**Talking astronaut desk robot for airport security lanes**

**Who and why**
- Airports want passengers to hand in lighters before the scanner without staff repeating themselves.
- The product is a small astronaut figure standing in a model airplane. It speaks, shows a face, answers simple key presses and collects the lighters.
- It stands in public all day. Children will pull at it.

**Volume and cost**
- 1,000 a year.
- A middle-priced product: looks matter, but so does the unit cost.

**Size and mass**
- At most 420 mm long, 450 mm wide and 400 mm high.
- At most 2 kg empty, so that one person can move it between lanes.

**What it does**
- Notices a passenger 0.4 m in front of it.
- Turns its face at least 40° to each side, and from one side to the other within 2 s.
- Holds 0.5 kg of lighters, in plain view of staff.
- Staff empty it within 30 s, without tools.

**Power**
- Runs and charges from a 5 V, 2 A adapter (10 W) with a USB-C lead.
- Runs 4 hours without the adapter.

**Hard use**
- With the base held, a 30 N sideways pull on the head or an arm breaks nothing.
- A 5 N press on the keys doesn't tip it.
- A 10 N sideways push on the head shouldn't tip it.
- Coins dropped round the figure can't fall in among the electrics.

**Safety and place**
- Dry indoor desk.
- Lighters leak gas, so no electrical part or wire may lie in the space that holds them.

**Service**
- A technician can change the battery and a worn supply lead with hand tools and a soldering iron, without damaging the housing.

The designer's answer:

**What the brief really loads**

Most of the day the robot carries little: its own weight, 0.5 kg of lighters and a finger on a key. The hard cases come from hands. A 30 N pull at head height, 300 mm above the desk, acts about 208 mm above the figure's soles and gives 30 × 0.208 = 6.2 N m there. The same pull on an arm's tip tries to peel the arm off. Tipping sets the stance, and the 2 kg limit sets how much weight can help.

**Figure behind, lighters in front**

The airplane is 364 mm long and 402 mm over the wings. The figure stands on a deck 94 mm up, and its crest reaches 350 mm. A cross wall at the deck's front edge separates it from the bin, which fills the front of the fuselage. All wiring stays behind that wall.

The bin's front is the airplane's clear nose, open at the top, so staff see what is inside. A lift-out cup in a fixed nose would put a second clear wall before the lighters and take room from them. Instead the whole nose pulls off forward. The hull's floor runs on behind it and turns up by 10 mm, which holds back the lowest lighters when the nose comes away.

Two low cones on the hull stand in 6 mm eyes in the nose. Their flanks are 30° ramps, so a straight pull spreads the nose and frees it. I estimate 14 N, still to be tested. The nose is polycarbonate, which is clear and tolerates that spreading.

Lighter gas is heavier than air. In a closed bin it would rise to the deck's edge, 94 mm up, and spill over toward the figure. Twelve 6 mm holes across the nose, 24 mm up, let it out to the front. Four in each flank drain the hull behind the cross wall, where all joints of the wiring lie higher. In the belly such holes would open into a gap of 2 to 3.5 mm over the desk, which would choke them. At 0.9% of gas, still too thin to burn, the mixture's extra weight should drive 0.6 × 340 mm² × 0.11 m/s = 22 cm³/s out through the nose. That carries off 0.2 cm³ of gas a second, or one lighter's 5 g in about three hours.

**A hull in left and right halves**

An upper and a lower half would put a seam along both wings and round the whole fuselage. Left and right halves leave one centre seam, and each half carries its wing and tailplane in one piece. The walls are 3 mm ABS. A cemented tongue laps the floor's seam; the tongue's rear end and a pin in the fin locate the halves.

The lap is the floor's thin place. With 5 N midway between the front pads, 150 mm apart, the moment is 5 × 150 / 4 = 188 N mm. If only a 50 mm strip of the 1.5 mm tongue carries it, the stress is 188 / 18.8 = 10 MPa. That is a quarter of ABS's yield of about 40 MPa, a usual share for a load that stands for hours.

The deck is a separate moulding. Four posts carry the figure's load to the belly, and screws from below hold them. Two tubes lead an M3 screw from the belly to each foot.

**Turning only the head**

Turning the whole figure would need a turntable under feet that span 174 mm, and its supply lead would twist. Turning the head needs one small servo and moves the face just as far.

A servo directly on the neck's axis would block the way for the display, camera and speaker leads. So it sits 30.1 mm behind, and a 24-tooth pinion drives a 36-tooth gear on a hollow neck. The figures are:

- **Needed:** the head is about 0.25 kg. With all of it at 65 mm radius, reaching 60°/s in 0.1 s takes 0.25 × 0.065² × 10.5 = 0.011 N m. Neck friction adds an estimated 0.01 N m.
- **Available:** the servo stalls at 0.18 N m. Through 1.5 : 1 with a tenth lost, that is 0.24 N m at stall and 0.08 N m at a third of it.
- **Travel:** 45° each way, with stops at 47°. There the servo stands at 70.5° of its 90°.

Lugs under the helmet meet blocks on the collar, so a hand that twists the head doesn't load the gears at the end of travel.

The acetal neck runs on two greased lands in the ABS collar, 12.5 mm apart. A 30 N pull at 300 mm puts about 210 N on the upper one, or 210 / (26 × 2.6) = 3.1 MPa, under a tenth of ABS's yield. At this slow, occasional motion a ball bearing would gain nothing.

**Arms that children pull**

The arms don't move. Each has two pegs in a flat seat, 17 × 25 mm and 4 mm thick, on the torso's front half. The lower peg is screwed through a 9 mm washer; the upper one stops the arm turning. A 30 N sideways pull has 28 N square to the seat. It acts 53 mm below the seat's upper edge, and the screw sits 14.5 mm below that edge, so the screw carries 28 × 53 / 14.5 = 102 N. Ribs tie the seat to nearby screw posts. I estimate 36 MPa at the ribs' corners, which is close to what ABS bears in a single pull. Children pull again and again, so before release the 1.3 mm ribs must be thickened or their corners rounded.

**Standing still without ballast**

Six rubber pads stand at the edge of the flat belly. At 1.7 kg the weight is 16.7 N, and I put the centre of mass 25 mm ahead of the neck. A press on the keys, 155 mm up, tips the robot at 16.7 × 92 / 155 = 9.9 N. A sideways push at the crown acts across the slanted line between the rear and middle pads, and tips it at 16.7 × 84 / (0.82 × 350) = 4.9 N.

Reaching 10 N with ballast would take the robot to about 3.5 kg. The 2 kg limit rules that out, so standing free the robot falls short, and a child can pull it down. Before release its base must be held to the desk, by a fixing that staff can undo by hand to move it. Against 30 N straight sideways at 300 mm it has to hold down (0.82 × 30 × 300 − 16.7 × 84) / 167 = 36 N beside the middle pad on the far side. If the pull slants back, square to the line between the rear and middle pads, it is (30 × 300 − 16.7 × 84) / 167 = 45 N, which the fixing must bear. Still to be worked out are how it grips the hull there, and whether airports let their desks be drilled or glued on.

**Power, sensing and leads**

Four hours at 2.5 W need 10 Wh. A 2,600 mAh cell holds only 9.6 Wh, so I take one protected 18650 of 3,400 mAh. It holds 12.6 Wh, of which about 11 are usable: 4.4 hours. It lies low in the torso.

The USB-C socket sits in the tail. Its lead rises through a grommet in the floor of an 11 mm deep pocket in the deck, and plugs into the torso from below. The pocket stops both the loose plug and dropped coins. Head leads pass through the neck with slack for the full turn. An infrared sender and receiver in the collar notice passengers.

Display, camera, speaker, servo, switches, sockets and fasteners are bought.

**Moulding at a thousand a year**

The shells are visible, curved and full of posts, so they are injection-moulded, mostly in ABS with 2 mm walls in the figure. Printing would save the moulds but leave every visible face to be finished by hand. A thermoformed hull couldn't carry its laps and ledges. Moulding asks for draft, cored posts and half-wall laps at the seams. Holes that lie across the mould's opening direction, such as those for the arms' pegs, are drilled in a jig. The pinion is nylon, to run on the acetal gear. Window panes and foam pads are die-cut.

**Assembly and the way back in**

The head is built with its collar, gears and servo as one unit. The front torso takes arms, keys, boards and cell, then the head unit, whose own two screws hold it while the leads are plugged in. The back and the feet close the figure. The figure is screwed to the deck, and the hull halves close round it. The bin's sides are cemented into them all round. Gaps of up to 0.2 mm stay open round the cross wall, so a bead of neutral-cure silicone, laid from the bin before the nose goes on, seals it along the floor, up both ends and on between the deck's edge and the bin's sides.

Cement means the hull never opens again, so service goes round it. A belly hatch reaches the supply lead, and a screwed plate in the tail releases its socket. The figure is unscrewed from below and lifted off; its feet and back then come off to reach the cell.

**Check against the brief**

The model still lacks the fixing to the desk.

- **Size:** met, 364 × 402 × 350 mm.
- **Mass:** 1.7 kg by estimate, to be weighed.
- **Cost:** not costed. Quotes for the 30 moulded shapes at 1,000 a year are still to be had, and the buyer must name a target price.
- **Noticing a passenger at 0.4 m:** to be tested.
- **Face turn:** met, 45° each way. Side to side takes 1.5 s at the set speed, to be tested.
- **0.5 kg of lighters, in view:** met. Some 25 lighters of 20 g take about 1.2 litres loose, and the bin behind the clear nose holds over 2 litres up to the deck's height.
- **Emptying within 30 s:** no tools needed; time and pull to be tested.
- **5 V, 2 A supply:** met in normal work, at about 4 W with charging. A stalled servo, full volume and charging together draw about 2.0 A for half a second, which leaves no margin. That peak must be measured, and charging paused during it if it is too high. Charging at 0.25 A takes about 14 hours, a slow refill after four hours on the cell.
- **4 hours:** 4.4 by estimate with a new cell, to be tested. A cell that has lost a tenth of its capacity falls short and must be changed.
- **30 N on the head:** to be tested. The neck's lands bear it at 3.1 MPa, but the drive frame, torso and feet carry it too, and their stresses are still to be worked out.
- **30 N on an arm:** not shown, because of the ribs' corners; to be tested with repeated pulls once they are strengthened.
- **5 N on the keys:** met, 9.9 N.
- **10 N sideways on the head:** missed, about 5 N at the crown.
- **Coins:** met. The gaps in and round the deck are under 1 mm, and the pocket has a floor.
- **No electrics with the lighters:** met. The cross wall is sealed, and both the bin and the hull behind it are vented low down. But the wall ends below the cockpit's rim, so lighter gas that the nose's holes don't drain can still reach the wiring over it. Leakage past it is to be tested; if gas gets there, the nose needs more holes or the wall must rise.
- **Service:** met. A new lead must be soldered to its socket, and the cell's cable tie is cut and replaced.

design.py (build123d, millimetres) builds the pieces and their assembly, and ends with product, the parts list, where each made piece names the folder of its shop programs. Its other words: bodies: what moves as one, the first standing still; joins: how the copies of a body hold; joints: a tree, each at 0 in the pose drawn; holds_by: the pair that keeps a setting, or hand, or load; stops: copies that meet at the end of a range; couples: gears, screws, belts and cables; cables: drawn only; order: each copy with the way it comes from, and how far; show: about six seconds of the product at work; in_place: wound, tied or threaded where it sits; carries: the load of its use; yearly: how many are made in a year; spec: the ratings, loads, sizes and flows of such a product; drives: what moves each axis. Part 1 of 3:

FILE: design.py
"""Astronaut desk robot on an airplane base. +X is the nose, +Y the robot's left; the neck stands on the Z axis."""
import math
from functools import cache

from build123d import *


# ---- Airplane
BASE_WALL, LAP = 3, 1.5  # hull and nose meet in a half lap
HULL_CENTRE, HULL_RADII, TAIL_LIFT = (51, 0, 65.5), (182, 145, 100), 6
PAD_D, PAD_H, PADS = 12, 3.5, ((-67, 38), (25, 102), (148, 75))  # x, y on each side, at the very edge of the flat belly
KEEL_RISE = 0.8  # degrees by which the flat belly rises to each side, as draft
RIM, RIM_FALL = ((-90, 147), (100, 110.5), (210, 119)), 3  # x, z of the cockpit's edge; degrees that it falls to each side
NOSE_SEAM, SEAM_DRAFT = ((116, 120), (156, 60), (160, -5)), 1.5  # x, z
VANES = {"wing": dict(root=(82, 90, 39), tip=(58, 201, 46), chord=150, thick=56),
         "tailplane": dict(root=(-85, -25, 77), tip=(-104, 100, 82), chord=70, thick=36),
         "fin": dict(root=(-98, 0, 105), tip=(-106, 0, 174), chord=54, thick=26)}
WING_BLEND = 5
DECK_Z, CROSS_WALL_X, DECK_NOTCH = 94, 70, (22, 54, 21)  # notch: from x, to x, width
POCKET_Z, GROMMET_HOLE, GROMMET_T, GROMMET_BORE, GROMMET_OD, GROMMET_F = 83, 6, 1.5, 4, 9, 1.5  # the notch's floor, and the lead's grommet in it
HATCH_X, HATCH_SIZE, HATCH_LAP, HATCH_T, HATCH_SEAT, HATCH_CUP = 18, (80, 60), 3, 2.5, 3.8, 7  # the opening in the belly; z of its ledge and of the screws' cups
HATCH_POSTS = [(HATCH_X, y) for y in (-24, 24)]
FOOT_PLAY, FOOT_GAP = 0.2, 0.8  # round each sole, at the floor and at the mouth of its recess in the deck
TUBE_BORE, TUBE_D, TUBE_DRAFT, TUBE_MOUTH = 9.8, 15.4, 0.55, 11  # they lead screw and driver from the belly to each foot
P_CLIP_D, P_CLIP_W, P_CLIP_T, P_CLIP_GAP, P_CLIP_HOLE, P_CLIP_HX, P_CLIP_END = 3, 10, 1.2, 0.2, 4.4, 9.5, 14.5
CLIP_X, CLIP_Z, CLIP_BOSS, CLIP_SCREW = 8, 79, 8, 3.5  # a P-clip holds the supply lead under the deck
BIN_Y, BIN_LEAN, BIN_TOE, BIN_WALL = 88, 21, 3, 2  # the bin's sides stand at this y on the floor, lean out and close in forward
WINDOWS, WINDOW_PITCH, WINDOW_FIRST, WINDOW_RISE = 8, 19, (94, 81.5), 5
PANE_SIZE, PANE_T, PANE_SINK = (14, 20, 6), 1, 1.2  # width, height, corner
POSTS, POST_D, POST_FOOT = [(x, y) for x in (-22, 22) for y in (-58, 58)], 15, 17
CATCH_AT, EYE_D, CATCH_H, CATCH_RAMP = (166, 48), 6, 2.2, 30  # x, z; the stud's height along Y, and degrees between its flank and the pull
BOW, BOW_T = ((165, 5), (208, 15)), 2.5  # x, z: the floor's front edge turns up into a lip behind the nose
NOSE_TABS, TAB_L = ((207, 0, 22), (201, -38, 8), (201, 38, 8)), 6  # x, y, width: they lie on that lip
GUIDE_X, GUIDE_W = 203, 2  # a web under the middle tab runs in a slot of the lip, and keeps the nose centred on both catches
VENT_D, VENT_Z, HULL_VENTS, NOSE_VENTS = 6, 24, (-55, -45, -35, -25), range(-55, 56, 10)  # x in each flank, y across the nose: lighter gas flows out here before it rises to the deck
TONGUE, FIN_PIN, JACK_Z = (-70, 180, 3), (-103, 152), 44  # along the centre seam
TONGUE_PLAY = 1.2  # the rebate runs on past the tongue's front end; its rear end and the fin's pin locate the halves
PLATE_SIZE, PLATE_T, PLATE_SPIGOT, PLATE_PITCH, PLATE_SINK = (36, 22), 2, 17.6, 27, 1.2  # it carries the supply socket
SOCKET_D, SOCKET_L, SPIGOT_L = 12, 13, 1.5  # a USB-C panel socket, M12 x 1

# ---- Figure, outside
WALL, LIP = 2, 1.5
TORSO = ((0, 103), (22, 104.5), (41, 110.5), (56.5, 124), (63.5, 140), (65, 157), (63.5, 177), (59.5, 197), (53.5, 215), (46, 236))  # r, z
COLLAR_TOP, COLLAR_SEAT = 228.5, ((-60, 226.5), (0, 225), (30, 221.3), (60, 213))  # x, z: the collar dips toward the chest
HELMET = ((0, 345), (24, 341), (39.5, 332.5), (52, 319.5), (60.5, 302), (64.3, 281), (62.5, 261), (58.5, 247), (53.5, 237.5))  # r, z
CHIN = ((41, 236), (34, 229.5), (0, 227.5))  # the underside and its neck ring
CHIN_R, CREST_BLEND, EAR_BLEND = 4, 25, 12  # radii: cheek to underside, crest and ears to dome
CREST_Z, CREST_R, CREST_W, STRIP_W, STRIP_END, STRIP_SEAM_X = 295, 54.8, 18, 13, 335, 27
EAR_Z, EAR_Y, EAR_D, EAR_HOLE = 279, 66.5, 27, 22
VISOR_Z, VISOR_SIZE, RIM_W = 282.5, (106, 61), 2
FACE_Z, FACE_SIZE = 287, (69, 37, 13)
CAMERA_Z, CAMERA_X, LENS_D = 331, 31, 5
SENSOR_Y, SENSOR_Z, SENSOR_X, DIMPLE_D, DIMPLE_X = 6, 220, 47.5, 6, 48.8
KEY_Z, OVAL_SIZE, ROUND_Y, ROUND_D = 155, (36.5, 17), 27.3, 12
MIC_Z, MIC_X, PORT_W, PORT_Z = 181, 59.8, 16, 120.5
FOOT_Y, FOOT_RADII = 50, (45, 37, 35)
FLIPPER_RADII, FLIPPER_AT, FLIPPER_LEAN, FLIPPER_TOE = (19.5, 30, 11), (3.5, 65, 191), 21, 4

# ---- Figure, inside
SCREW, SMALL_SCREW, BOSS_D, WELL_D = 2.6, 2, 5.5, 5.6  # thread-forming screws
TORSO_SCREWS, TORSO_MEET = [(s * y, z) for y, z in ((43, 206), (54, 160), (46, 134)) for s in (1, -1)], 14  # y, z; x where the bosses meet
HEAD_SCREWS = [(y, 191) for y, _ in TORSO_SCREWS[:2]]  # they hold the head's unit to the front half, with or without the back
COLLAR_SPIGOT, COLLAR_PLAY, COLLAR_LEAD = (2.5, 1.5), 0.15, 10  # depth and wall; play a side in the torso's rim; degrees of lead-in
HELMET_SCREWS, HELMET_MEET = [(s * 36, z) for z in (320, 245) for s in (1, -1)], 18
MASK_X, MASK_SCREWS = 32, [(s * 16, z) for z in (319, 246) for s in (1, -1)]
DISPLAY_X, DISPLAY_SCREWS = 27, [(s * 41.2, FACE_Z + dz) for dz in (11, -11) for s in (1, -1)]
SPEAKER_X, SPEAKER_Z, SPEAKER_PITCH, TAG_PITCH = -47, 284, 33, 7
JOURNAL_D, LAND, LAND_TAPER, HUB_Z, DISH_Z = (25, 26), 3, 0.03, 210.8, 226.5  # the neck runs on a lower and an upper land in the collar's hub, with silicone grease
NECK_D, NECK_END, NECK_FLANGE, NECK_FLANGE_Z, NECK_SCREW_Y, END_FLOAT = 31, 208.2, 40, 231.5, 8.8, 0.5  # the float is 0.25 to 0.75 at the mouldings' limits
MODULE, GEAR_TEETH, PINION_TEETH, GEAR_Z, GEAR_W = 1, 36, 24, 204, 5
# The gears jam only 0.37 inside their centre distance. Frame, servo and journal float 0.2 in all, and the damp pinion swells by 0.06.
BACKLASH, SPREAD, SNUG, CRUSH, SPIGOT_H = 0.2, 0.1, 0.05, 0.07, 1.5  # SPREAD is added to the centre distance; SNUG a side on what locates the gears
SETTING_D, GEAR_SETTING_R, PINION_SETTING_R, SETTING_HOLES = 2, 11.3, 7.4, 8  # holes for the two pins that time the gears
YAW, YAW_STOP, STOP_R, STOP_W, STOP_L = 45, 47, 28, 5, 7  # degrees each way; lugs under the helmet meet blocks on the collar
FRAME_Z, FRAME_R, FRAME_POST_TOP, FRAME_POSTS, LUG_T, LUG_HOLE = 195, 44, 215, [(x, s * y) for x, y in ((24, 27), (-17, 31)) for s in (1, -1)], 2.4, 3.4
SERVO_X, SERVO_EAR, SERVO_HOLES, SERVO_CASE = -MODULE * (GEAR_TEETH + PINION_TEETH) / 2 - SPREAD, 2.5, (8.6, -19.2), (22.8, 12.2)
SPLINE_D, SPLINE_TEETH, SPLINE_TOP = 4.8, 21, 13.8  # the servo's output, over its ears
BOARD_T, BOARD_HOLE, MAIN_X, MAIN_Z, MAIN_SIZE, MAIN_HOLES = 1.6, 2.8, 32, 162, (80, 52), [(u, v) for u in (-36, 36) for v in (-22, 22)]
KEYBOARD_X, KEYBOARD_HOLES, SWITCH_H, KEY_STROKE = 44, [(s * u, v) for u, v in ((21, 15), (14, -21)) for s in (1, -1)], 5, 0.25
KEY_PAD_SIZE, KEY_PAD_T, KEY_PAD = (4, 4, 1), 1.5, 1  # foam, squeezed to KEY_PAD; it takes up the scatter between key and switch
KEY_LUG = (1.6, 3)  # width, length; it keeps a round key's slanted face flush with the chest
POWER_Z, POWER_X, POWER_PITCH, POWER_STROKE = 150, -57, 15, 3
CRADLE_Z, CELL_D, CELL_L, CELL_BAY, CELL_PAD = 116, 18.5, 68, (19, 70), 1.5  # a protected 18650
GASKET_SIZE, GASKET_WINDOW, GASKET_T = (76, 44, 16.5), (69.5, 37.5, 13.25), 1.5  # squeezed to 1
CELL_PAD_SIZE, CELL_PAD_T, CELL_WALL, TIE_SIZE = (16, 62, 2), 2, 1.75, (2.5, 1)  # a cable tie squeezes the pad to CELL_PAD
FOOT_SCREWS, CUP_TOP, DECK_SCREW_Y, SOLE_RIBS = [(-15, 30), (15, 30)], 101, 42.5, [(-26, 72), (-9, 81), (9, 81), (26, 72)]
INSERT_L, INSERT_BOSS, WASHER = 6, 9, (9, 3.2, 0.8)  # M3; 12 MPa under the washer at 0.4 N m
LIGHT_X, LIGHT_W, LIGHT_L = 18, 12, 28
PEGS, PEG_D, BACK_T = (12, 21), 5.5, 1.5  # up the flipper from its middle: the lower peg is screwed, the upper keeps it from turning
SEAT_SPAN, SEAT_W, SEAT_T, SEAT_R = (1.5, 26.5), 17, 4, 4  # the flat on which a flipper is clamped, the wall's thickness there, and its corners
SHOULDER_RIB, SHOULDER_TOP, SHOULDER_Y = 1.3, 214, 49  # thickness; z of the top rib; y of the lowest rib's edge, beside the drive frame's lug
DRAW = 0.4  # the flippers' pegs and the cradle's bosses end this far short, so that their screws squeeze the torso's wall

FIT, PLAY, DRAFT, FAR = 0.1, 0.3, 0.75, 500  # FIT a side on small mouldings, PLAY on large ones
PILOT, SMALL_PILOT = 2.1, 1.6
PANE_BLANK = (PANE_SIZE[0] - PLAY - FIT, PANE_SIZE[1] - PLAY - FIT, PANE_SIZE[2])
KEEL_Z = PAD_H - PADS[1][1] * math.tan(math.radians(KEEL_RISE))
SOLE_Z, SOLE_TOP, FRAME_TOP = DECK_Z - WALL, DECK_Z, FRAME_Z + WALL
TUBE_TOP = SOLE_Z - BASE_WALL
SERVO_Z, CELL_Z = FRAME_Z - SERVO_EAR, CRADLE_Z + WALL + CELL_PAD + CELL_D / 2
KEY_BACK = KEYBOARD_X + BOARD_T + SWITCH_H
KEY_STOP = KEY_BACK + 1.4
SWITCH_Y = (ROUND_Y, OVAL_SIZE[0] / 4, -OVAL_SIZE[0] / 4, -ROUND_Y)
USB_X, USB_Z = KEYBOARD_X + BOARD_T + 1.3, PORT_Z + 0.7
X, Y, Z, SIDES = Vector(1, 0, 0), Vector(0, 1, 0), Vector(0, 0, 1), (1, -1)
LOW, HIGH = (Align.CENTER, Align.CENTER, Align.MIN), (Align.CENTER, Align.CENTER, Align.MAX)


# ---- Plain forms
def tan(degrees):
    return math.tan(math.radians(degrees))


def beyond(at, way):
    """All that lies past a point in one direction."""
    plane = Plane(at, z_dir=way)
    return Solid.make_box(2 * FAR, 2 * FAR, FAR, plane.shift_origin(plane.from_local_coords((-FAR, -FAR))))


def rod(at, way, d, length):
    return Solid.make_cylinder(d / 2, length, Plane(at, z_dir=way))


def boss(at, way, d, length, draft=DRAFT):
    """A round post that is d across at its start and widens by its draft."""
    return Solid.make_cone(d / 2, d / 2 + length * tan(draft), length, Plane(at, z_dir=way))


def pilot(at, way, length):
    """The cored hole for a thread-forming screw."""
    return boss(at, way, PILOT, length, -0.55)


def rib(at, way, across, size, length, draft=DRAFT, corner=0):
    """A block of that size at its start, which widens by its draft; size[0] lies along `across`."""
    plane, ends = Plane(at, across, way), []
    for far in (0, length):
        grow = far * tan(draft)
        outline = Wire.make_rect(size[0] + 2 * grow, size[1] + 2 * grow)
        ends.append(plane.offset(far) * (outline.fillet_2d(corner + grow, outline.vertices()) if corner else outline))
    return Solid.make_loft(ends, ruled=True)


def web(start, end, foot, top):
    """An upright stiffening rib between two places (x, y)."""
    start, end = Vector(*start, top), Vector(*end, top)
    return rib((start + end) / 2, -Z, end - start, ((end - start).length, 1.5), top - foot)


def oval(y, radii, z, height, grow=0):
    """An upright elliptic block about (0, y), whose half axes grow toward its top."""
    ends = [Wire(Edge.make_ellipse(radii[0] + more, radii[1] + more, Plane((0, y, z + up)))) for up, more in ((0, 0), (height, grow))]
    return Solid.make_loft(ends, ruled=True)


def skewed(solid, origin, a, b, c):
    """The solid with its X, Y and Z laid along three vectors, which may lean."""
    return solid.transform_geometry(Matrix([*map(list, zip(a, b, c, origin)), [0, 0, 0, 1]]))


def ellipsoid(centre, a, b, c):
    """Three half axes as vectors; the poles lie on c."""
    return skewed(Solid.make_sphere(1), centre, a, b, c)


def inward(points, by, tangents):
    """A smooth profile through points (r, z), moved into the body by a wall's thickness."""
    tangents = [Vector(*t) for t in tangents]
    curve = Edge.make_spline([Vector(*p) for p in points], tangents)
    way = 1 if points[0][1] < points[-1][1] else -1
    return Edge.make_spline([curve @ (k / 16) + (Z * way * by).cross((curve % (k / 16)).normalized()) for k in range(17)], tangents)


def both_sides(face, way):
    """A side view drawn out to the left along `way`, and likewise to the right."""
    left = Solid.extrude(face, Vector(way) * 220)
    return left.fuse(left.mirror(Plane.XZ))


# ---- Skins: each gives the outer form, or the form that lies `depth` under it
@cache
def fuselage(depth=0, nose=False):
    a, b, c = (r - depth for r in HULL_RADII)
    along = (a, 0, -TAIL_LIFT * a / HULL_RADII[0])
    return ellipsoid(HULL_CENTRE, *((tuple(-v for v in along), (0, -b, 0)) if nose else ((0, -b, 0), along)), (0, 0, c))


def on_fuselage(x, z, side=1):
    """The plane that touches the fuselage there; with x left out, on the tail's seam."""
    (cx, _, cz), (a, b, c) = HULL_CENTRE, HULL_RADII
    u = -1 if x is None else (x - cx) / a
    for _ in range(5):
        w = (z - cz + TAIL_LIFT * u) / c
        u = -math.sqrt(1 - w * w) if x is None else u
    v = 0 if x is None else side * math.sqrt(1 - u * u - w * w)
    normal = Vector((u + w * TAIL_LIFT / c) / a, v / b, w / c)
    return Plane((cx + a * u, b * v, z), Z.cross(normal), normal)


def window_planes(side):
    x, z = WINDOW_FIRST
    return [on_fuselage(x - k * WINDOW_PITCH, z + k * WINDOW_PITCH * tan(WINDOW_RISE), side).offset(-PANE_SINK) for k in range(WINDOWS)]


@cache
def vane(name, depth=0):
    """Wing, tailplane or fin: a swept ellipsoid whose root lies inside the fuselage."""
    size = VANES[name]
    span, thick = Vector(size["tip"]) - Vector(size["root"]), size["thick"] / 2 - depth
    return ellipsoid(size["root"], tuple(-span * (1 - depth / span.length)), (size["chord"] / 2 - depth, 0, 0), (0, -thick, 0) if name == "fin" else (0, 0, thick))


@cache
def over_rim(drop=0):
    with BuildSketch(Plane.XZ) as side_view:
        with BuildLine():
            arc = ThreePointArc(*[(x, z - drop) for x, z in RIM])
            Polyline(arc @ 1, (260, RIM[2][1] - drop + 10), (260, 220), (RIM[0][0], 220), arc @ 0)
        make_face()
    return both_sides(side_view.sketch.face(), (0, 1, -tan(RIM_FALL)))


@cache
def before_seam(gap=0):
    with BuildSketch(Plane.XZ) as side_view:
        with BuildLine():
            arc = ThreePointArc(*[(x + gap, z) for x, z in NOSE_SEAM])
            Polyline(arc @ 1, (NOSE_SEAM[2][0] + gap, -60), (300, -60), (300, 200), (NOSE_SEAM[0][0] + gap, 200), arc @ 0)
        make_face()
    return both_sides(side_view.sketch.face(), (-tan(SEAM_DRAFT), 1, 0))


def belly_z(y, lift=0):
    return KEEL_Z + lift + abs(y) * tan(KEEL_RISE)


def under_belly(lift=0, side=1):
    return beyond((0, 0, KEEL_Z + lift), (0, side * tan(KEEL_RISE), -1))


def bow_z(x):
    (x0, z0), (x1, z1) = BOW
    return z0 + (x - x0) * (z1 - z0) / (x1 - x0)


def under_bow(by=0):
    """All under the top of the floor's lip, which rises to the side as the floor does."""
    return beyond((0, 0, bow_z(0) + by), (bow_z(1) - bow_z(0), tan(KEEL_RISE), -1))


def outside_bin(by=0, side=1, toe=BIN_TOE):
    normal = Vector(tan(toe), side, -tan(BIN_LEAN)).normalized()
    return beyond(Vector(CROSS_WALL_X, side * BIN_Y, 0) + normal * by, normal)


def before_cross_wall(by=0):
    return beyond((CROSS_WALL_X + by, 0, DECK_Z), (1, 0, tan(1)))


@cache
def airframe(depth=0, drop=None):
    """The fuselage with its left wing and tailplane and its fin; with `drop`, cut open at the cockpit's rim."""
    with BuildPart() as form:
        add([fuselage(depth), vane("wing", depth)])
        fillet([e for e in form.edges() if e.length > 50 and e.bounding_box().min.Y > VANES["wing"]["root"][1]], WING_BLEND + depth)
        add(under_belly(min(depth, BASE_WALL)), mode=Mode.SUBTRACT)
        if drop is not None:
            add(over_rim(drop), mode=Mode.SUBTRACT)
        add(vane("fin", depth))
        add(vane("tailplane", depth) & beyond((0, 10, 0), Y))
    return form.part


@cache
def torso(depth=0, facing=1):
    with BuildPart() as form:
        with BuildSketch(Plane.XZ.rotated((0, 0, 90 + 90 * facing))):
            with BuildLine():
                side = inward(TORSO, depth, ((1, 0), (-0.36, 1)))
                add(side)
                Polyline(side @ 1, (0, (side @ 1).Y), side @ 0)
            make_face()
        revolve(axis=Axis.Z)
    return form.part


@cache
def over_seat(lift=0):
    """The room over the torso's upper edge, which the collar takes."""
    points = [(x, z + lift) for x, z in COLLAR_SEAT]
    with BuildPart() as form:
        with BuildSketch(Plane.XZ):
            with BuildLine():
                ThreePointArc(*points[1:])
                Polyline(points[3], (60, 260), (-60, 260), points[0], points[1])
            make_face()
        extrude(amount=80, both=True)
    return form.part


@cache
def dome(depth=0, facing=1):
    with BuildPart() as form:
        with BuildSketch(Plane.XZ.rotated((0, 0, 90 + 90 * facing))) as profile:
            with BuildLine():
                side = inward(HELMET, depth, ((1, 0), (-0.55, -1))).trim(0, 1 - max(depth, 0) / 250)
                add(side)
                Polyline(side @ 1, *[(r and r - depth / 2, z + depth) for r, z in CHIN], side @ 0)
            make_face()
            fillet(profile.vertices().sort_by(Axis.X)[-1], CHIN_R - depth)
        revolve(axis=Axis.Z)
    return form.part


@cache
def crest(depth=0):
    r, half = CREST_R - depth, CREST_W / 2
    with BuildPart() as form:
        with BuildSketch(Plane((0, 0, CREST_Z), Y, -Z)):
            with BuildLine():
                ThreePointArc((-half, r - 0.5), (0, r), (half, r - 0.5))
                Polyline((half, r - 0.5), (half + 22, r - 13), (half + 22, 20), (-half - 22, 20), (-half - 22, r - 13), (-half, r - 0.5))
            make_face()
        revolve(axis=Axis((0, 0, CREST_Z), -Y), revolution_arc=180)
    return form.part


@cache
def ear(depth=0, facing=1):
    top, r = EAR_Y - depth, EAR_D / 2 + 1.5 - 0.3 * depth
    with BuildPart() as form:
        with BuildSketch(Plane((0, 0, EAR_Z), -X * facing, -Z * facing)):
            with BuildLine():
                Polyline((r + 14, top - 12), (r + 14, 40), (0, 40), (0, top + 1), (r, top), (r + 14, top - 12))
            make_face()
        revolve(axis=Axis((0, 0, EAR_Z), Y))
    return form.part


@cache
def helmet(depth=0, facing=1):
    with BuildPart() as form:
        add([dome(depth, facing), crest(depth), ear(depth, facing), ear(depth, facing).mirror(Plane.XZ)])
        if depth == 0:
            fillet(form.edges().filter_by(GeomType.BSPLINE).filter_by(lambda e: abs(e.center().Y) > EAR_Y - 10), EAR_BLEND)
            fillet(form.edges().filter_by(GeomType.BSPLINE).filter_by(lambda e: e.bounding_box().min.Z > CAMERA_Z - 5), CREST_BLEND)
    return form.part


@cache
def visor_tube(grow=0, draft=1, start=20):
    """The visor's rounded oblong, drawn along X; it narrows forward by its draft."""
    turns = [math.radians(15 * k) for k in range(24)]
    full = [(abs(math.cos(t)) ** 2.9 + abs(math.sin(t)) ** 2.9) ** (-1 / 2.9) for t in turns]
    ends = []
    for x in (start, 75):
        a, b = (size / 2 + grow - (x - 45) * tan(draft) for size in VISOR_SIZE)
        ends.append(Wire(Edge.make_spline([Vector(x, a * f * math.sin(t), VISOR_Z - b * f * math.cos(t)) for t, f in zip(turns, full)], periodic=True, parameters=list(range(25)))))
    return Solid.make_loft(ends, ruled=True)


@cache
def foot_form(depth=0):
    a, b, c = (r - depth for r in FOOT_RADII)
    return ellipsoid((0, FOOT_Y, SOLE_TOP - 1), (0, 0, -c), (a, 0, 0), (0, -b, 0)) & beyond((0, 0, SOLE_TOP - 0.5 * (depth > 0)), Z)


@cache
def flipper_form(depth=0):
    a, b, c = (r - depth for r in FLIPPER_RADII)
    return ellipsoid((0, 0, -0.5), (0, 0, -c - 0.5), (a, 0, 0), (0, -b, 0))


def flipper_place(side):
    """The flipper's Z points outward, square to the chest's curve, and its Y up along the arm."""
    x, y, z = FLIPPER_AT
    lean = math.radians(FLIPPER_LEAN)
    return Plane((x, side * y, z), -X * side, (0, side * math.cos(lean), math.sin(lean))).location * Rot(0, -side * FLIPPER_TOE, 0)


# ---- The airplane's pieces
def jack_plane():
    return on_fuselage(None, JACK_Z)


def plate_screws(z=0):
    return [jack_plane().from_local_coords((side * PLATE_PITCH / 2, 0, z)) for side in (1, -1)]


def catch():
    """A low cone on the hull's lap. Its whole flank is the ramp: a pull of 14 N spreads the nose by 0.85 a side and frees it.
    Its foot has PLAY in the nose's eye, and stands a little aft, so that the ramp keeps the seam shut."""
    skin, foot, sunk = on_fuselage(CATCH_AT[0] - PLAY + FIT, CATCH_AT[1]), EYE_D / 2 - PLAY, 0.5
    fall_x, fall_z = skin.z_dir.X / skin.z_dir.Y, skin.z_dir.Z / skin.z_dir.Y
    flank = fall_x + tan(CATCH_RAMP)
    cone = Solid.make_cone(foot + sunk / flank, foot - CATCH_H / flank, CATCH_H + sunk)
    return skewed(cone, skin.origin - Y * ((LAP + FIT / 2) / skin.z_dir.Y + sunk), (0, -fall_z, 1), (1, -fall_x, 0), (0, 1, 0))


def nose_guide(grow=0):
    """The web with its pointed lead-in, or the slot that it runs in."""
    (tab_x, _, _), half, start = NOSE_TABS[0], GUIDE_W / 2 + grow, GUIDE_X - 2 * grow
    side = [(start, half - 0.5), (start + 1, half), (tab_x + TAB_L, half + TAB_L * tan(1))]
    with BuildPart() as guide:
        with BuildSketch(Plane.XY.offset(BOW[0][1])):
            Polygon(*[(x, -y) for x, y in side], *side[::-1], align=None)
        extrude(amount=bow_z(tab_x) + 1 - BOW[0][1])
    return guide.part


def hatch_form(grow, z, height):
    """The hatch's outline, widest at the centre seam."""
    a, b = (size / 2 + grow for size in HATCH_SIZE)
    with BuildPart() as form:
        with BuildSketch(Plane.XY.offset(z).shift_origin((HATCH_X, 0, z))) as plan:
            Polygon((-a, -b), (a, -b), (a + b * tan(1), 0), (a, b), (-a, b), (-a - b * tan(1), 0), align=None)
            fillet(plan.vertices().filter_by(lambda v: abs(v.Y) > 1), 4 + grow)
        extrude(amount=height)
    return form.part


def hatch_lap(grow, z):
    """The rebate round the opening, or the flange that lies in it; the ledge falls to each side, as draft."""
    return hatch_form(HATCH_LAP + grow, z, 2 * BASE_WALL).cut(*[beyond((0, 0, HATCH_SEAT), (0, side * tan(0.6), 1)) for side in SIDES])


def hatch_cut():
    return hatch_lap(0, KEEL_Z - 1).fuse(hatch_form(0, KEEL_Z, 2 * BASE_WALL))


def rim_edges(shell):
    """The inner edges of the cockpit's rim, which a hand in the bin meets."""
    return [face.edges().sort_by(SortBy.LENGTH)[-2] for face in shell.faces().filter_by(GeomType.EXTRUSION) if face.bounding_box().min.Z > DECK_Z]


def tongue(grow=0, longer=0):
    """The lap of the floor's seam: the lower half of the wall."""
    start, end, width = TONGUE
    return Solid.make_box(end - start + 2 * grow + longer, width + 11 * grow, LAP + 11 * grow, Plane((start - grow, -width - grow, KEEL_Z - 10 * grow)))


def pad_seats():
    """They sink the inner pads to the height of the outer ones, and run out sideways."""
    lead = PAD_D / 2 + PLAY
    return [rib((x, y - lead, PAD_H - 3 - lead * tan(KEEL_RISE)), Y, X, (2 * lead, 6), 50, KEEL_RISE) for x, y in PADS if y < PADS[1][1]]


@cache
def hull_half():
    """The left half, without what differs from the right at the centre seam."""
    lap = (fuselage(LAP + FIT / 2) & outside_bin()).fuse(fuselage(BASE_WALL + FIT))
    with BuildPart() as hull:
        add(airframe(0, 0) & beyond((0, 0, 0), Y))
        add(before_seam() - lap, mode=Mode.SUBTRACT)
        add(catch())
        ledge = rib((0, 100, DECK_Z - BASE_WALL - 1.3), Y, X, (110, 1.4), 45) - fuselage(BASE_WALL + 6)  # under the deck
        pin_boss = boss((FIN_PIN[0], -1, FIN_PIN[1]), Y, BOSS_D, 15)
        screw_pad = beyond(jack_plane().offset(-5).origin, jack_plane().z_dir + Y * tan(1))  # for the socket plate
        bow = under_bow() - fuselage(BASE_WALL + FIT + BOW_T)
        add(airframe(BASE_WALL).cut(ledge, pin_boss, screw_pad, bow), mode=Mode.SUBTRACT)
        add([rib(p.origin, p.z_dir, p.x_dir, PANE_SIZE[:2], 2, 40, PANE_SIZE[2]) for p in window_planes(1)], mode=Mode.SUBTRACT)
        add([jack_cut(), *pad_seats()], mode=Mode.SUBTRACT)
        chamfer(rim_edges(hull), 1)
        chamfer(hull.faces().filter_by(GeomType.PLANE).sort_by(Axis.X)[-1].edges().sort_by(SortBy.LENGTH)[-1], 1.5)
        add(nose_guide(2 * FIT), mode=Mode.SUBTRACT)
        add([boss(on_fuselage(x, VENT_Z).origin - Y * 12, Y, VENT_D, 24, 0.5) for x in HULL_VENTS], mode=Mode.SUBTRACT)
    return hull.part


def jack_cut():
    plane = jack_plane()
    return rod(plane.offset(-7).origin, plane.z_dir, PLATE_SPIGOT + PLAY, 8)


def floor_holes(side):
    """x, y and diameter: the posts' screws, and the mouth of the deck's guide tube."""
    return [(x, y, SCREW + 0.3) for x, y in POSTS if y * side > 0] + [(0, side * DECK_SCREW_Y, TUBE_MOUTH)]


def hull_holes(side):
    """Start, direction, diameter and depth of all that is drilled in one half."""
    return [((x, y, 0), Z, d, 12) for x, y, d in floor_holes(side)] + [(at, -jack_plane().z_dir, SMALL_PILOT, 8) for at in plate_screws() if at.Y * side > 0]


def make_hull_left(drilled=True):
    with BuildPart() as hull:
        add(hull_half())
        add([tongue(), rod((FIN_PIN[0], 1, FIN_PIN[1]), -Y, 2.5, 4)])
        add(hatch_cut(), mode=Mode.SUBTRACT)
        if drilled:
            add([rod(*hole) for hole in hull_holes(1)], mode=Mode.SUBTRACT)
    return hull.part


def make_hull_right(drilled=True):
    with BuildPart() as hull:
        add(hull_half())
        mirror(about=Plane.XZ, mode=Mode.REPLACE)
        add([tongue(FIT, TONGUE_PLAY), rod((FIN_PIN[0], 1, FIN_PIN[1]), -Y, 2.5 + 2 * FIT, 7)], mode=Mode.SUBTRACT)
        add(hatch_cut(), mode=Mode.SUBTRACT)
        if drilled:
            add([rod(*hole) for hole in hull_holes(-1)], mode=Mode.SUBTRACT)
    return hull.part


def make_hatch():
    """Behind it a driver reaches the lead's clip, and fingers the lead: a worn one is changed without opening the hull."""
    with BuildPart() as hatch:
        add([hatch_lap(-PLAY, KEEL_Z), hatch_form(-PLAY, KEEL_Z, HATCH_T)])
        chamfer(hatch.faces().sort_by(Axis.Z)[-1].edges(), 0.4)
        add([boss((x, y, HATCH_CUP), -Z, WELL_D + 2 * WALL, HATCH_CUP - KEEL_Z - 1) for x, y in HATCH_POSTS])
        add([boss((x, y, KEEL_Z + HATCH_T), -Z, WELL_D, HATCH_CUP) for x, y in HATCH_POSTS], mode=Mode.SUBTRACT)
        add([rod((x, y, KEEL_Z), Z, SCREW + 0.3, HATCH_CUP) for x, y in HATCH_POSTS], mode=Mode.SUBTRACT)
    return hatch.part


def make_socket_plate():
    """It unscrews from the tail, and the lead's slack lets the socket come out to be changed."""
    with BuildPart() as plate:
        add(rib((0, 0, PLATE_T), -Z, X, PLATE_SIZE, 6, 2, PLATE_SIZE[1] / 2 - 1))
        add(jack_plane().location.inverse() * fuselage(-FIT / 4), mode=Mode.SUBTRACT)
        add(rod((0, 0, -SPIGOT_L), Z, PLATE_SPIGOT, SPIGOT_L + 0.5))
        with Locations((0, 0, PLATE_T)):
            Hole(SOCKET_D / 2 + FIT)
            with GridLocations(PLATE_PITCH, 1, 2, 1):
                CounterBoreHole(SMALL_SCREW / 2 + 0.2, 2.2, PLATE_SINK)
    return plate.part


def post_hollow(x, y, grow=0):
    return boss((x, y, DECK_Z + 1), -Z, POST_D - 2 * WALL + 2 * grow, DECK_Z + 1 - POST_FOOT - WALL + grow, -DRAFT)


def plug_pocket(wall=0):
    """The hollow under the deck's notch, grown by a wall's thickness. An unplugged lead stands in it on its grommet, and nothing drops into the hull."""
    (start, end, width), top = DECK_NOTCH, DECK_Z - wall / 2
    size = (end - start + 2 * wall, width + 2 * wall)
    return rib(((start + end) / 2, 0, top), -Z, X, size, top - POCKET_Z + GROMMET_T * wall / WALL, -1, 2 + wall)


def make_deck():
    under = DECK_Z - BASE_WALL
    posts = [(x, y, belly_z(y, BASE_WALL + 0.03)) for x, y in POSTS] + [(x, y, HATCH_CUP) for x, y in HATCH_POSTS]
    with BuildPart() as deck:
        add(fuselage(BASE_WALL + PLAY) & rib((0, 0, under), Z, X, (FAR, FAR), BASE_WALL, 0))
        cross_wall = (before_cross_wall(-BASE_WALL) & beyond((0, 0, DECK_Z - 1), -Z)).cut(under_belly(BASE_WALL + 0.05), under_belly(BASE_WALL + 0.05, -1))
        add(cross_wall.cut(outside_bin(BIN_WALL), outside_bin(BIN_WALL, -1)))
        add(before_cross_wall(), mode=Mode.SUBTRACT)
        fillet(deck.edges().filter_by(Axis.Y).group_by(Axis.Z)[-1], 2.5)
        add([oval(side * FOOT_Y, [r + WALL for r in FOOT_RADII], TUBE_TOP, WALL + 0.5, 1) for side in SIDES])  # keeps the wall under the recesses
        add([rib((x, 0, under - 8), Z, X, (1.6, length), 9) for x, length in ((-60, 160), (-40, 190))])
        add([rib((10, y, under - 8), Z, X, (100, 1.6), 9) for y in (-24, 24, -85, 85)])
        for x, y, foot in posts:  # four carry the figure to the floor, two take the hatch's screws
            add(boss((x, y, under + 1), -Z, POST_D, under + 1 - POST_FOOT, -DRAFT))
            add(boss((x, y, foot), Z, BOSS_D + 0.5, POST_FOOT))
            add([post_hollow(x, y), pilot((x, y, foot), Z, POST_FOOT)], mode=Mode.SUBTRACT)
        add(boss((CLIP_X, P_CLIP_HX, CLIP_Z), Z, CLIP_BOSS, under + 0.5 - CLIP_Z))
        add(boss((CLIP_X, P_CLIP_HX, CLIP_Z), Z, 0.8 * CLIP_SCREW, under - CLIP_Z, -0.55), mode=Mode.SUBTRACT)
        for side in SIDES:  # a recess takes each sole
            add(oval(side * FOOT_Y, [r + FOOT_PLAY for r in FOOT_RADII], SOLE_Z, WALL, FOOT_GAP - FOOT_PLAY), mode=Mode.SUBTRACT)
            y = side * DECK_SCREW_Y
            add(boss((0, y, TUBE_TOP + 1), -Z, TUBE_D, TUBE_TOP + 1 - belly_z(y, BASE_WALL + PLAY), -TUBE_DRAFT))
            add([boss((0, y, TUBE_TOP), -Z, TUBE_BORE, TUBE_TOP, TUBE_DRAFT), rod((0, y, TUBE_TOP), Z, 3.4, BASE_WALL), boss((0, y, TUBE_TOP), Z, 4.2, 0.5, -45)], mode=Mode.SUBTRACT)
        add(plug_pocket(WALL))
        add([plug_pocket(), rod((USB_X, 0, POCKET_Z), -Z, GROMMET_HOLE + FIT, GROMMET_T)], mode=Mode.SUBTRACT)
    return deck.part


def over_shelf(by=0):
    return beyond((0, 120, DECK_Z - by), (0, -tan(2), 1))


def make_bin_side_left():
    """It closes the wing's root off from the bin, and ends in a shelf at the deck's height."""
    with BuildPart() as side:
        add(fuselage(BASE_WALL + FIT / 2) & outside_bin())
        add(before_cross_wall(2 * FIT), mode=Mode.INTERSECT)
        add([over_shelf(), under_belly(BASE_WALL + FIT / 2)], mode=Mode.SUBTRACT)
        add(outside_bin(BIN_WALL) - over_shelf(BIN_WALL), mode=Mode.SUBTRACT)
    return side.part


def make_bin_side_right():
    with BuildPart() as side:
        add(make_bin_side_left())
        mirror(about=Plane.XZ, mode=Mode.REPLACE)
    return side.part


def make_nose(drilled=True):
    catch_x, catch_z = CATCH_AT
    with BuildPart() as nose:
        add(fuselage(0, True) & before_seam(FIT))
        add([over_rim(), beyond((NOSE_SEAM[2][0], 0, PAD_H + 0.5), (-tan(1), 0, -1))], mode=Mode.SUBTRACT)
        tabs = [rib((x - TAB_L, y, bow_z(x) + 1.6), X, Y, (width, 2), 3 * TAB_L) for x, y, width in NOSE_TABS]
        add(fuselage(BASE_WALL, True).cut(*tabs, nose_guide()), mode=Mode.SUBTRACT)
        add([fuselage(LAP - FIT / 2, True) & outside_bin(-8, side, -1) for side in (1, -1)], mode=Mode.SUBTRACT)  # rebate for the hull's lap
        chamfer(rim_edges(nose), 1)
        add([boss((190, y, VENT_Z), X, VENT_D, 40, 0.5) for y in NOSE_VENTS], mode=Mode.SUBTRACT)
        if drilled:
            add(rod((catch_x, -150, catch_z), Y, EYE_D, 300), mode=Mode.SUBTRACT)  # eyes for the catches
    return nose.part


def make_window_pane():
    with BuildPart() as pane:
        with BuildSketch():
            RectangleRounded(*PANE_BLANK)
        extrude(amount=PANE_T)
    return pane.part


# ---- The figure's shells: each is a front half with a lip and bosses, and a rear half with a rebate and screw wells
def front_blank(skin):
    return (skin(0, 1) & beyond((0, 0, 0), X)).fuse(skin(WALL / 2 + FIT / 2, 1) & rib((-LIP, 0, 230), X, Y, (FAR, FAR), LIP + 1, 0))


def rear_blank(skin):
    return (skin(0, -1) & beyond((0, 0, 0), -X)) - (skin(WALL / 2 - FIT / 2, -1) & beyond((-LIP - FIT, 0, 0), X))


def wall_x(profile, y, z):
    """How far forward the inside of a round shell lies."""
    rows = sorted(profile, key=lambda p: p[1])
    (r0, z0), (r1, z1) = next((a, b) for a, b in zip(rows, rows[1:]) if z <= b[1])
    inner = r0 + (r1 - r0) * (z - z0) / (z1 - z0) - WALL * math.hypot(1, (r1 - r0) / (z1 - z0))
    return math.sqrt(inner**2 - y**2)


def screw_boss(profile, x, y, z, way=1):
    """A boss from the wall to x, and its pilot hole, which is cored nearly to the wall."""
    length = wall_x(profile, y, z) - way * x
    return boss((x, y, z), X * way, BOSS_D, length + 8, 0.5), pilot((x, y, z), X * way, min(length - 0.5, 10 * PILOT))


def screw_well(x, y, z, grow=0):
    """The hollow in which a screw's head lies, grown by a wall's thickness."""
    return boss((x - WALL + grow * 1.25, y, z), -X, WELL_D + 2 * grow, 85, 0.6)


def torso_meet(z):
    """Where the rear well ends and the front boss begins: the upper pair clamps the drive frame's lugs."""
    gap = LUG_T / 2 if z > FRAME_Z else 0
    return TORSO_MEET - gap, TORSO_MEET + gap


def key_form(kind, grow, x, length, draft=-0.5):
    """A key's outline drawn forward from x, about the middle of the key row."""
    with BuildPart() as form:
        for step in (0, length):
            g = grow + step * tan(draft)
            with BuildSketch(Plane.YZ.offset(x + step)):
                if kind == "round":
                    with Locations((ROUND_Y, 0)):
                        Circle(ROUND_D / 2 + g)
                else:
                    SlotOverall(OVAL_SIZE[0] + 2 * g, OVAL_SIZE[1] + 2 * g)
        loft(ruled=True)
    return form.part


def key_lug(x, more=0, grow=0):
    """The lug on a round key's stem, or the slot that it runs in."""
    width, length = KEY_LUG
    return rib((x, ROUND_Y, ROUND_D / 2 + grow * 4), X, Y, (width + 2 * grow, 1.8 + grow * 8), length + more, -0.5)


KEY_PLACES = [Location((0, 0, KEY_Z), (turn, 0, 0)) for turn in (0, 180)]


def foot_notch(facing, side):
    """It ends round, about the cradle's boss."""
    (x, y), r = FOOT_SCREWS[1], BOSS_D / 2 + 0.45
    with BuildPart() as notch:
        with BuildSketch(Plane((0, side * y, CUP_TOP), X * facing, Z)):
            with BuildLine():
                Polyline((x, r), (-5, r + (x + 5) * tan(DRAFT)), (-5, -r - (x + 5) * tan(DRAFT)), (x, -r))
                ThreePointArc((x, -r), (x + r, 0), (x, r))
            make_face()
        extrude(amount=14, dir=Z)
    return notch.part


def torso_notches(facing):
    """Openings that the seam closes: for the feet's bosses, and for the foot light in front and the shoulders' seats behind."""
    notches = [foot_notch(facing, side) for side in SIDES]
    return notches + ([light_slot()] if facing > 0 else [shoulder_seat(side, PLAY, -2 * SEAT_T, 0) & torso(-1, -1) for side in SIDES])


def shoulder_seat(side, grow=0, inner=-BACK_T - SEAT_T, outer=-BACK_T):
    """The flat on which a flipper's back lies. It belongs to the front half and reaches past the seam, so that the pegs' holes are closed all round."""
    (low, high), half, seam = SEAT_SPAN, SEAT_W / 2 + grow, side * FLIPPER_AT[0]
    low, high, wider = low - grow, high + grow, half * tan(1)
    with BuildPart() as seat:
        with BuildSketch(Plane(flipper_place(side)).offset(inner)) as outline:
            Polygon((-half, low), (seam, low - wider), (half, low), (half, high), (seam, high + wider), (-half, high), align=None)
            fillet(outline.vertices().filter_by(lambda v: abs(v.X) > half - 1), SEAT_R + grow)
        extrude(amount=outer - inner)
    return seat.part


def shoulder_frame(side):
    """Inside the wall: the flat for the flipper's washer, and ribs that box it in with the two screw bosses before it."""
    (y, upper), (_, lower), place = TORSO_SCREWS[0], HEAD_SCREWS[0], Plane(flipper_place(side))
    before, out = torso_meet(upper)[1] + 1, 24
    block = rib((-2 * LIP, side * (y + out / 2), (lower + SHOULDER_TOP) / 2), X, Y, (out, SHOULDER_TOP - lower), 40, 0)
    pad = block & beyond(place.offset(-BACK_T - SEAT_T).origin, place.z_dir)
    ribs = [rib((x, side * (y - 1.2 + out / 2), z), X, Y, (out, SHOULDER_RIB), 45, 0.5) for x, z in ((-2 * LIP, SHOULDER_TOP), (before, upper), (-2 * LIP, lower))]
    ribs[-1] -= rib((before - out / 2, side * (SHOULDER_Y - out / 2), lower - 2), Z, (1, -side * tan(DRAFT), 0), (out, out), 4, 0, 2)  # the lug's way
    return [pad, *ribs, rib((before, side * y, (lower + SHOULDER_TOP) / 2), X, Y, (WALL - 0.2, SHOULDER_TOP - lower), 30, 0.5)]


def peg_holes():
    """Start, direction, diameter and depth: they are drilled square to the seats."""
    places = [Plane(flipper_place(side)) for side in SIDES]
    return [(place.from_local_coords((0, v, 0)), -place.z_dir, PEG_D + 2 * FIT, BACK_T + SEAT_T + 0.5) for place in places for v in PEGS]


def light_slot(grow=0):
    return rib((LIGHT_L + grow, 0, 104), -X, Y, (LIGHT_W + 2 * grow, 14), LIGHT_L + 4)


def plug_port():
    return rib((USB_X - 4.2, 0, PORT_Z - 8), X, Y, (PORT_W, 16), 20)


def make_torso_front(drilled=True):
    posts = [screw_boss(TORSO, torso_meet(z)[1], y, z) for y, z in TORSO_SCREWS]
    posts += [screw_boss(TORSO, TORSO_MEET + LUG_T / 2, y, z) for y, z in HEAD_SCREWS]
    posts += [screw_boss(TORSO, MAIN_X, u, MAIN_Z + v) for u, v in MAIN_HOLES]
    posts += [screw_boss(TORSO, KEYBOARD_X + BOARD_T, u, KEY_Z + v) for u, v in KEYBOARD_HOLES]
    sleeves = [KEY_PLACES[0] * key_form("oval", 1.5, KEY_STOP, 16, 0.5)] + [p * key_form("round", 1.5, KEY_STOP, 16, 0.5) for p in KEY_PLACES]
    sleeves += [rib((KEY_STOP, side * (OVAL_SIZE[0] / 2 + 1.5), KEY_Z), X, Y, (3, 6), 16) for side in (1, -1)]
    with BuildPart() as shell:
        add(front_blank(torso))
        add(torso(WALL).cut(*[post for post, _ in posts], *sleeves, *shoulder_frame(1), *shoulder_frame(-1), boss((MIC_X - 5, 0, MIC_Z), X, 10, 10)), mode=Mode.SUBTRACT)
        add([shoulder_seat(side) for side in SIDES])
        add(over_seat(), mode=Mode.SUBTRACT)
        add([hole for _, hole in posts], mode=Mode.SUBTRACT)
        add([p * key_form(kind, 0.25, KEY_STOP - 1, 18) for p, kind in zip(KEY_PLACES + KEY_PLACES[:1], ("round", "round", "oval"))], mode=Mode.SUBTRACT)
        add([p * key_lug(KEY_STOP - 1, 2, 2 * FIT) for p in KEY_PLACES], mode=Mode.SUBTRACT)
        add([boss((MIC_X, 0, MIC_Z), -X, 7, 6, 0.5), boss((MIC_X - 0.1, 0, MIC_Z), X, 5, 1.4, -45), rod((MIC_X - 1, 0, MIC_Z), X, 2, 8)], mode=Mode.SUBTRACT)
        add([plug_port(), *torso_notches(1)], mode=Mode.SUBTRACT)
        if drilled:
            add([rod(*hole) for hole in peg_holes()], mode=Mode.SUBTRACT)
    return shell.part


def make_torso_rear():
    wells = [(torso_meet(z)[0], y, z) for y, z in TORSO_SCREWS]
    switch_bosses = [boss((POWER_X, side * POWER_PITCH / 2, POWER_Z), -X, 4.2, 9) for side in (1, -1)]
    with BuildPart() as shell:
        add(rear_blank(torso))
        add(torso(WALL, -1), mode=Mode.SUBTRACT)
        add([form & torso(WALL / 4, -1) for form in [screw_well(*well, 1.6) for well in wells] + switch_bosses])
        add(over_seat(), mode=Mode.SUBTRACT)
        add([screw_well(*well) for well in wells], mode=Mode.SUBTRACT)
        add([rod((x + 1, y, z), -X, SCREW + 0.3, 5) for x, y, z in wells], mode=Mode.SUBTRACT)
        add([rod((POWER_X + 1, side * POWER_PITCH / 2, POWER_Z), -X, SMALL_PILOT, 7.2) for side in (1, -1)], mode=Mode.SUBTRACT)
        add([rib((POWER_X - 12, 0, POWER_Z), X, Y, (POWER_STROKE + 3.6, 3.6), 12), *torso_notches(-1)], mode=Mode.SUBTRACT)
    return shell.part


def strip_slot(grow=0, draft=0):
    """The crest's slot, widest at the seam."""
    half = STRIP_W / 2 + grow
    with BuildPart() as slot:
        with BuildSketch(Plane.XY.offset(STRIP_END - grow)):
            Polygon((-50, -half), (0, -half - 50 * tan(DRAFT)), (50, -half), (50, half), (0, half + 50 * tan(DRAFT)), (-50, half), align=None)
        extrude(amount=25, taper=draft)
    return slot.part


def helmet_notches():
    return [strip_slot(), rod((0, 0, DISH_Z), Z, NECK_D + 2 * FIT, 4.8)] + [rod((0, side * 60, EAR_Z), Y * side, EAR_HOLE + PLAY, 10) for side in (1, -1)]


def neck_ribs(facing):
    """Their notches take the neck's square flange, and so key the head to it."""
    edge, z = NECK_FLANGE / 2, NECK_FLANGE_Z
    notch = Solid.make_box(2 * (edge + FIT), 60, WALL + 2 * FIT, Plane((-edge - FIT, -30, z - FIT)))
    return [rib((facing * 15, side * 14, z + 0.5), X * facing, Y, (1.3, 15), 45, 0.5) - notch for side in (1, -1)]


def stop_lugs():
    """A hand that twists the head ends on these, so that neck, gears and servo bear none of it."""
    return [rib((STOP_L, side * STOP_R, DISH_Z + 2.1), -X, Y, (STOP_W, 3.3), STOP_L) for side in (1, -1)]


def make_helmet_front():
    posts = [screw_boss(HELMET, HELMET_MEET, y, z) for y, z in HELMET_SCREWS] + [screw_boss(HELMET, MASK_X + WALL, y, z) for y, z in MASK_SCREWS]
    with BuildPart() as shell:
        add(front_blank(helmet))
        add(stop_lugs())
        add(helmet(WALL).cut(*[post for post, _ in posts], *neck_ribs(1), boss((CAMERA_X, 0, CAMERA_Z), X, LENS_D + 2.6, 12)), mode=Mode.SUBTRACT)
        add([hole for _, hole in posts], mode=Mode.SUBTRACT)
        add([visor_tube(), boss((CAMERA_X + 14, 0, CAMERA_Z), -X, LENS_D, 15, 0.5)], mode=Mode.SUBTRACT)
        add(helmet_notches(), mode=Mode.SUBTRACT)
    return shell.part


SPEAKER_SCREWS = [(s * SPEAKER_PITCH / 2, SPEAKER_Z + t * SPEAKER_PITCH / 2) for s in (1, -1) for t in (1, -1)]


def make_helmet_rear():
    wells = [(HELMET_MEET, y, z) for y, z in HELMET_SCREWS]
    posts = [screw_boss(HELMET, SPEAKER_X - 0.8, y, z, -1) for y, z in SPEAKER_SCREWS]
    baffle = boss((SPEAKER_X - 2, 0, SPEAKER_Z), -X, 38, 20) - boss((SPEAKER_X - 1, 0, SPEAKER_Z), -X, 35.4, 22, -DRAFT)
    with BuildPart() as shell:
        add(rear_blank(helmet))
        add(helmet(WALL, -1).cut(*[post for post, _ in posts], baffle, *neck_ribs(-1)), mode=Mode.SUBTRACT)
        add([screw_well(*well, 1.6) & dome(WALL / 4, -1) for well in wells])
        add([screw_well(*well) for well in wells], mode=Mode.SUBTRACT)
        add([hole for _, hole in posts] + [rod((x + 1, y, z), -X, SCREW + 0.3, 5) for x, y, z in wells], mode=Mode.SUBTRACT)
        with BuildSketch(Plane((SPEAKER_X - 8, 0, SPEAKER_Z), Y, -X)):  # sound holes
            Circle(1.4)
            for ring in (1, 2, 3):
                with PolarLocations(4.8 * ring, 6 * ring):
                    Circle(1.4)
        extrude(amount=12, mode=Mode.SUBTRACT)
        add(helmet_notches(), mode=Mode.SUBTRACT)
    return shell.part


# ---- Face and trim
def make_visor_rim():
    with BuildPart() as rim:
        add(dome(-0.9) & visor_tube(-PLAY / 2))
        add(dome(WALL + FIT / 2) & visor_tube(2.2, start=25))  # its flange lies behind the helmet's wall
        add([dome(WALL + 1.3), visor_tube(-RIM_W, -0.6, 10)], mode=Mode.SUBTRACT)
    return rim.part


def make_visor():
    with BuildPart() as visor:
        add(dome(-0.5) & visor_tube(-RIM_W - 0.45))
        add(dome(WALL - 0.5), mode=Mode.SUBTRACT)
    return visor.part

def make_display_frame():
    """A black tunnel behind the visor; its floor masks the screen down to the face."""
    with BuildPart() as frame:
        add(dome(WALL - 0.5 + FIT / 2) & visor_tube(-RIM_W - 0.5, start=MASK_X))
        add(visor_tube(-RIM_W - 2.3, -1, MASK_X + WALL), mode=Mode.SUBTRACT)
        with BuildSketch(Plane.YZ.offset(MASK_X)):  # lugs
            for y, z in MASK_SCREWS:
                way = 1 if z > VISOR_Z else -1
                with Locations((y, z - way * 3.4)):
                    SlotCenterToCenter(6.8, 7, rotation=90)
                with Locations((y, z)):
                    Circle(SCREW / 2 + 0.15, mode=Mode.SUBTRACT)
        extrude(amount=WALL)
        add([boss((DISPLAY_X, y, z), X, 4.4, MASK_X + 1 - DISPLAY_X) for y, z in DISPLAY_SCREWS])
        add([rod((DISPLAY_X, y, z), X, SMALL_PILOT, 5.6) for y, z in DISPLAY_SCREWS], mode=Mode.SUBTRACT)
        with BuildSketch(Plane.YZ.offset(MASK_X)):
            with Locations((0, FACE_Z)):
                RectangleRounded(*FACE_SIZE)
        extrude(amount=WALL, mode=Mode.SUBTRACT)
    return frame.part


def make_display_gasket():
    with BuildPart() as gasket:
        with BuildSketch():
            RectangleRounded(*GASKET_SIZE)
            RectangleRounded(*GASKET_WINDOW, mode=Mode.SUBTRACT)
        extrude(amount=GASKET_T)
    return gasket.part


def make_crest_strip():
    with BuildPart() as strip:
        add(crest(-0.3) & strip_slot(-FIT, DRAFT))
        add(crest(WALL + FIT / 2) & rib((0, 0, STRIP_END + 2), Z, X, (80, STRIP_W + 4), 20, -DRAFT))  # flange
        add(crest(WALL + 1.1), mode=Mode.SUBTRACT)
        add(rib((STRIP_SEAM_X, 0, STRIP_END), Z, X, (1, 2 * STRIP_W), 20) - crest(0.3), mode=Mode.SUBTRACT)  # a groove across its front end
    return strip.part


def make_ear_disc():
    r, spigot = EAR_D / 2, EAR_HOLE / 2
    with BuildPart() as disc:
        with BuildSketch(Plane.XZ):
            with BuildLine():
                Polyline((0, 0.9), (spigot - 1.3, 0.5), (spigot - 1.3, -2), (spigot, -2), (spigot, 0.5), (r - 0.6, 0.45), (r - 0.5, 0.15), (r, 0.15), (r, 1.4))
                ThreePointArc((r, 1.4), (r / 2, 2.1), (0, 2.3))
                Line((0, 2.3), (0, 0.9))
            make_face()
        revolve(axis=Axis.Z)
        with BuildSketch():
            Circle(0.9)
            for radius, count in ((4, 6), (8, 12)):
                with PolarLocations(radius, count):
                    Circle(0.9)
        extrude(amount=3, mode=Mode.SUBTRACT)
    return disc.part


def make_key(kind):
    plungers = SWITCH_Y[:1] if kind == "round" else SWITCH_Y[1:3]
    face = TORSO[5][0] + 0.2
    with BuildPart() as key:
        add(key_form(kind, 0, KEY_STOP - 0.5, 16) & Solid.make_sphere(face))
        add(key_form(kind, 1, KEY_BACK + 0.2, KEY_STOP - KEY_BACK - 0.2, 0))  # flange
        if kind == "round":
            add(key_lug(KEY_STOP - 0.5, 0.5))
        add(key_form(kind, -1.3, KEY_BACK, 16) & Solid.make_sphere(face - 1.5), mode=Mode.SUBTRACT)
        add([boss((KEY_BACK + KEY_PAD, y, 0), X, 3.2, 16, 0.5) & Solid.make_sphere(face - 1) for y in plungers])  # they press the switches
    return key.part


def make_round_key():
    return make_key("round")


def make_oval_key():
    return make_key("oval")


def make_key_pad():
    with BuildPart() as pad:
        with BuildSketch():
            RectangleRounded(*KEY_PAD_SIZE)
        extrude(amount=KEY_PAD_T)
    return pad.part


def make_foot_light():
    with BuildPart() as lens:
        add(torso(0) & light_slot(-FIT))
        add(torso(WALL + FIT / 2) & light_slot(1.8))  # flange
        add([torso(WALL + 1.1), beyond((FIT, 0, 0), -X)], mode=Mode.SUBTRACT)
    return lens.part


# ---- Limbs
def make_flipper():
    with BuildPart() as flipper:
        add(flipper_form() & beyond((0, 0, 0), Z))
        add(flipper_form(WALL), mode=Mode.SUBTRACT)
    return flipper.part


def make_flipper_back():
    a, b, _ = FLIPPER_RADII
    with BuildPart() as back:
        with BuildSketch():
            Ellipse(a - 0.1, b - 0.1)
        extrude(amount=-BACK_T)
        with BuildSketch():  # rim that locates the flipper
            Ellipse(a - WALL - 0.7, b - WALL - 0.9)
            Ellipse(a - WALL - 1.7, b - WALL - 1.9, mode=Mode.SUBTRACT)
        extrude(amount=1)
        add([rib((x, 0, -0.5), Z, X, (2, 2 * b), FLIPPER_RADII[2], -DRAFT) & flipper_form(WALL + PLAY) for x in (-4, 4)])  # they carry a pull at the tip to the peg
        add([rib((0, v, -0.5), Z, X, (8, BOSS_D), 3, -DRAFT) for v in PEGS])
        add([boss((0, v, -BACK_T), -Z, PEG_D, SEAT_T - DRAW, -0.5) for v in PEGS])
        chamfer(back.edges().group_by(Axis.Z)[0], 0.4)
        add([rod((0, v, 3), -Z, PILOT, 12) for v in PEGS], mode=Mode.SUBTRACT)
    return back.part


def make_foot():
    with BuildPart() as foot:
        add(foot_form() - torso())
        add(foot_form(WALL) - torso(-WALL), mode=Mode.SUBTRACT)
        add([rod((x, y, CUP_TOP), Z, 6.6, 12) for x, y in FOOT_SCREWS], mode=Mode.SUBTRACT)
    return foot.part


def make_sole():
    a, b, _ = FOOT_RADII
    with BuildPart() as sole:
        with BuildSketch(Plane.XY.offset(SOLE_Z)):
            with Locations((0, FOOT_Y)):
                Ellipse(a, b)
        extrude(amount=WALL)
        with BuildSketch(Plane.XY.offset(SOLE_TOP)):
            with Locations((0, FOOT_Y)):
                Ellipse(a - WALL - 0.2, b - WALL - 0.2)
                Ellipse(a - WALL - 1.8, b - WALL - 1.8, mode=Mode.SUBTRACT)
        extrude(amount=1.5)
        add([boss((x, y, CUP_TOP), -Z, WELL_D + 3, CUP_TOP - SOLE_TOP + 1) for x, y in FOOT_SCREWS])
        add(boss((0, DECK_SCREW_Y, CUP_TOP + 0.5), -Z, INSERT_BOSS, CUP_TOP - SOLE_TOP + 1.5))
        add([web((0, DECK_SCREW_Y), end, SOLE_TOP - 1, CUP_TOP - 0.5) for end in FOOT_SCREWS + SOLE_RIBS])
        add([boss((x, y, CUP_TOP - WALL), -Z, WELL_D, CUP_TOP - SOLE_Z) for x, y in FOOT_SCREWS], mode=Mode.SUBTRACT)
        add([rod((x, y, SOLE_Z), Z, SCREW + 0.3, 12) for x, y in FOOT_SCREWS] + [rod((0, DECK_SCREW_Y, SOLE_Z), Z, 4, INSERT_L + 1.5)], mode=Mode.SUBTRACT)
    return sole.part


def make_cell_cradle():
    """It lies in the bottom of the torso; the feet's screws draw it down, and so pinch the torso's wall between its ribs and the feet."""
    top, bosses = CRADLE_Z + WALL, [(x, side * y) for x, y in FOOT_SCREWS for side in (1, -1)]
    with BuildPart() as cradle:
        with BuildSketch(Plane.XY.offset(CRADLE_Z)):
            RectangleRounded(44, CELL_BAY[1] + 5, 6)
        extrude(amount=WALL)
        add(rib((0, 0, top - 1), Z, X, [size + 2 * CELL_WALL for size in CELL_BAY], 12, -DRAFT, 2))
        add(rib((0, 0, top), Z, X, CELL_BAY, 12, DRAFT, 0.5), mode=Mode.SUBTRACT)
        ribs = [((0, side * 20), (40, 2.2)) for side in (1, -1)] + [((x, y * 0.8), (1.8, 8)) for x, y in bosses]  # they stand on the torso's floor
        add([rib((*at, CRADLE_Z + 1), -Z, X, size, 14, -DRAFT) & torso(WALL) for at, size in ribs])
        add([boss((x, y, CUP_TOP + DRAW), Z, BOSS_D, CRADLE_Z + 1 - CUP_TOP) for x, y in bosses])
        add([pilot((x, y, CUP_TOP), Z, top - CUP_TOP) for x, y in bosses] + [rod((LIGHT_X, 0, CRADLE_Z), Z, 3.1, WALL)], mode=Mode.SUBTRACT)
        with Locations(*[(side * (CELL_BAY[0] / 2 + CELL_WALL + (TIE_SIZE[1] + 1) / 2), 0, CRADLE_Z) for side in (1, -1)]):  # for the cable tie
            Box(TIE_SIZE[1] + 1, TIE_SIZE[0] + 1, WALL, align=LOW, mode=Mode.SUBTRACT)
    return cradle.part
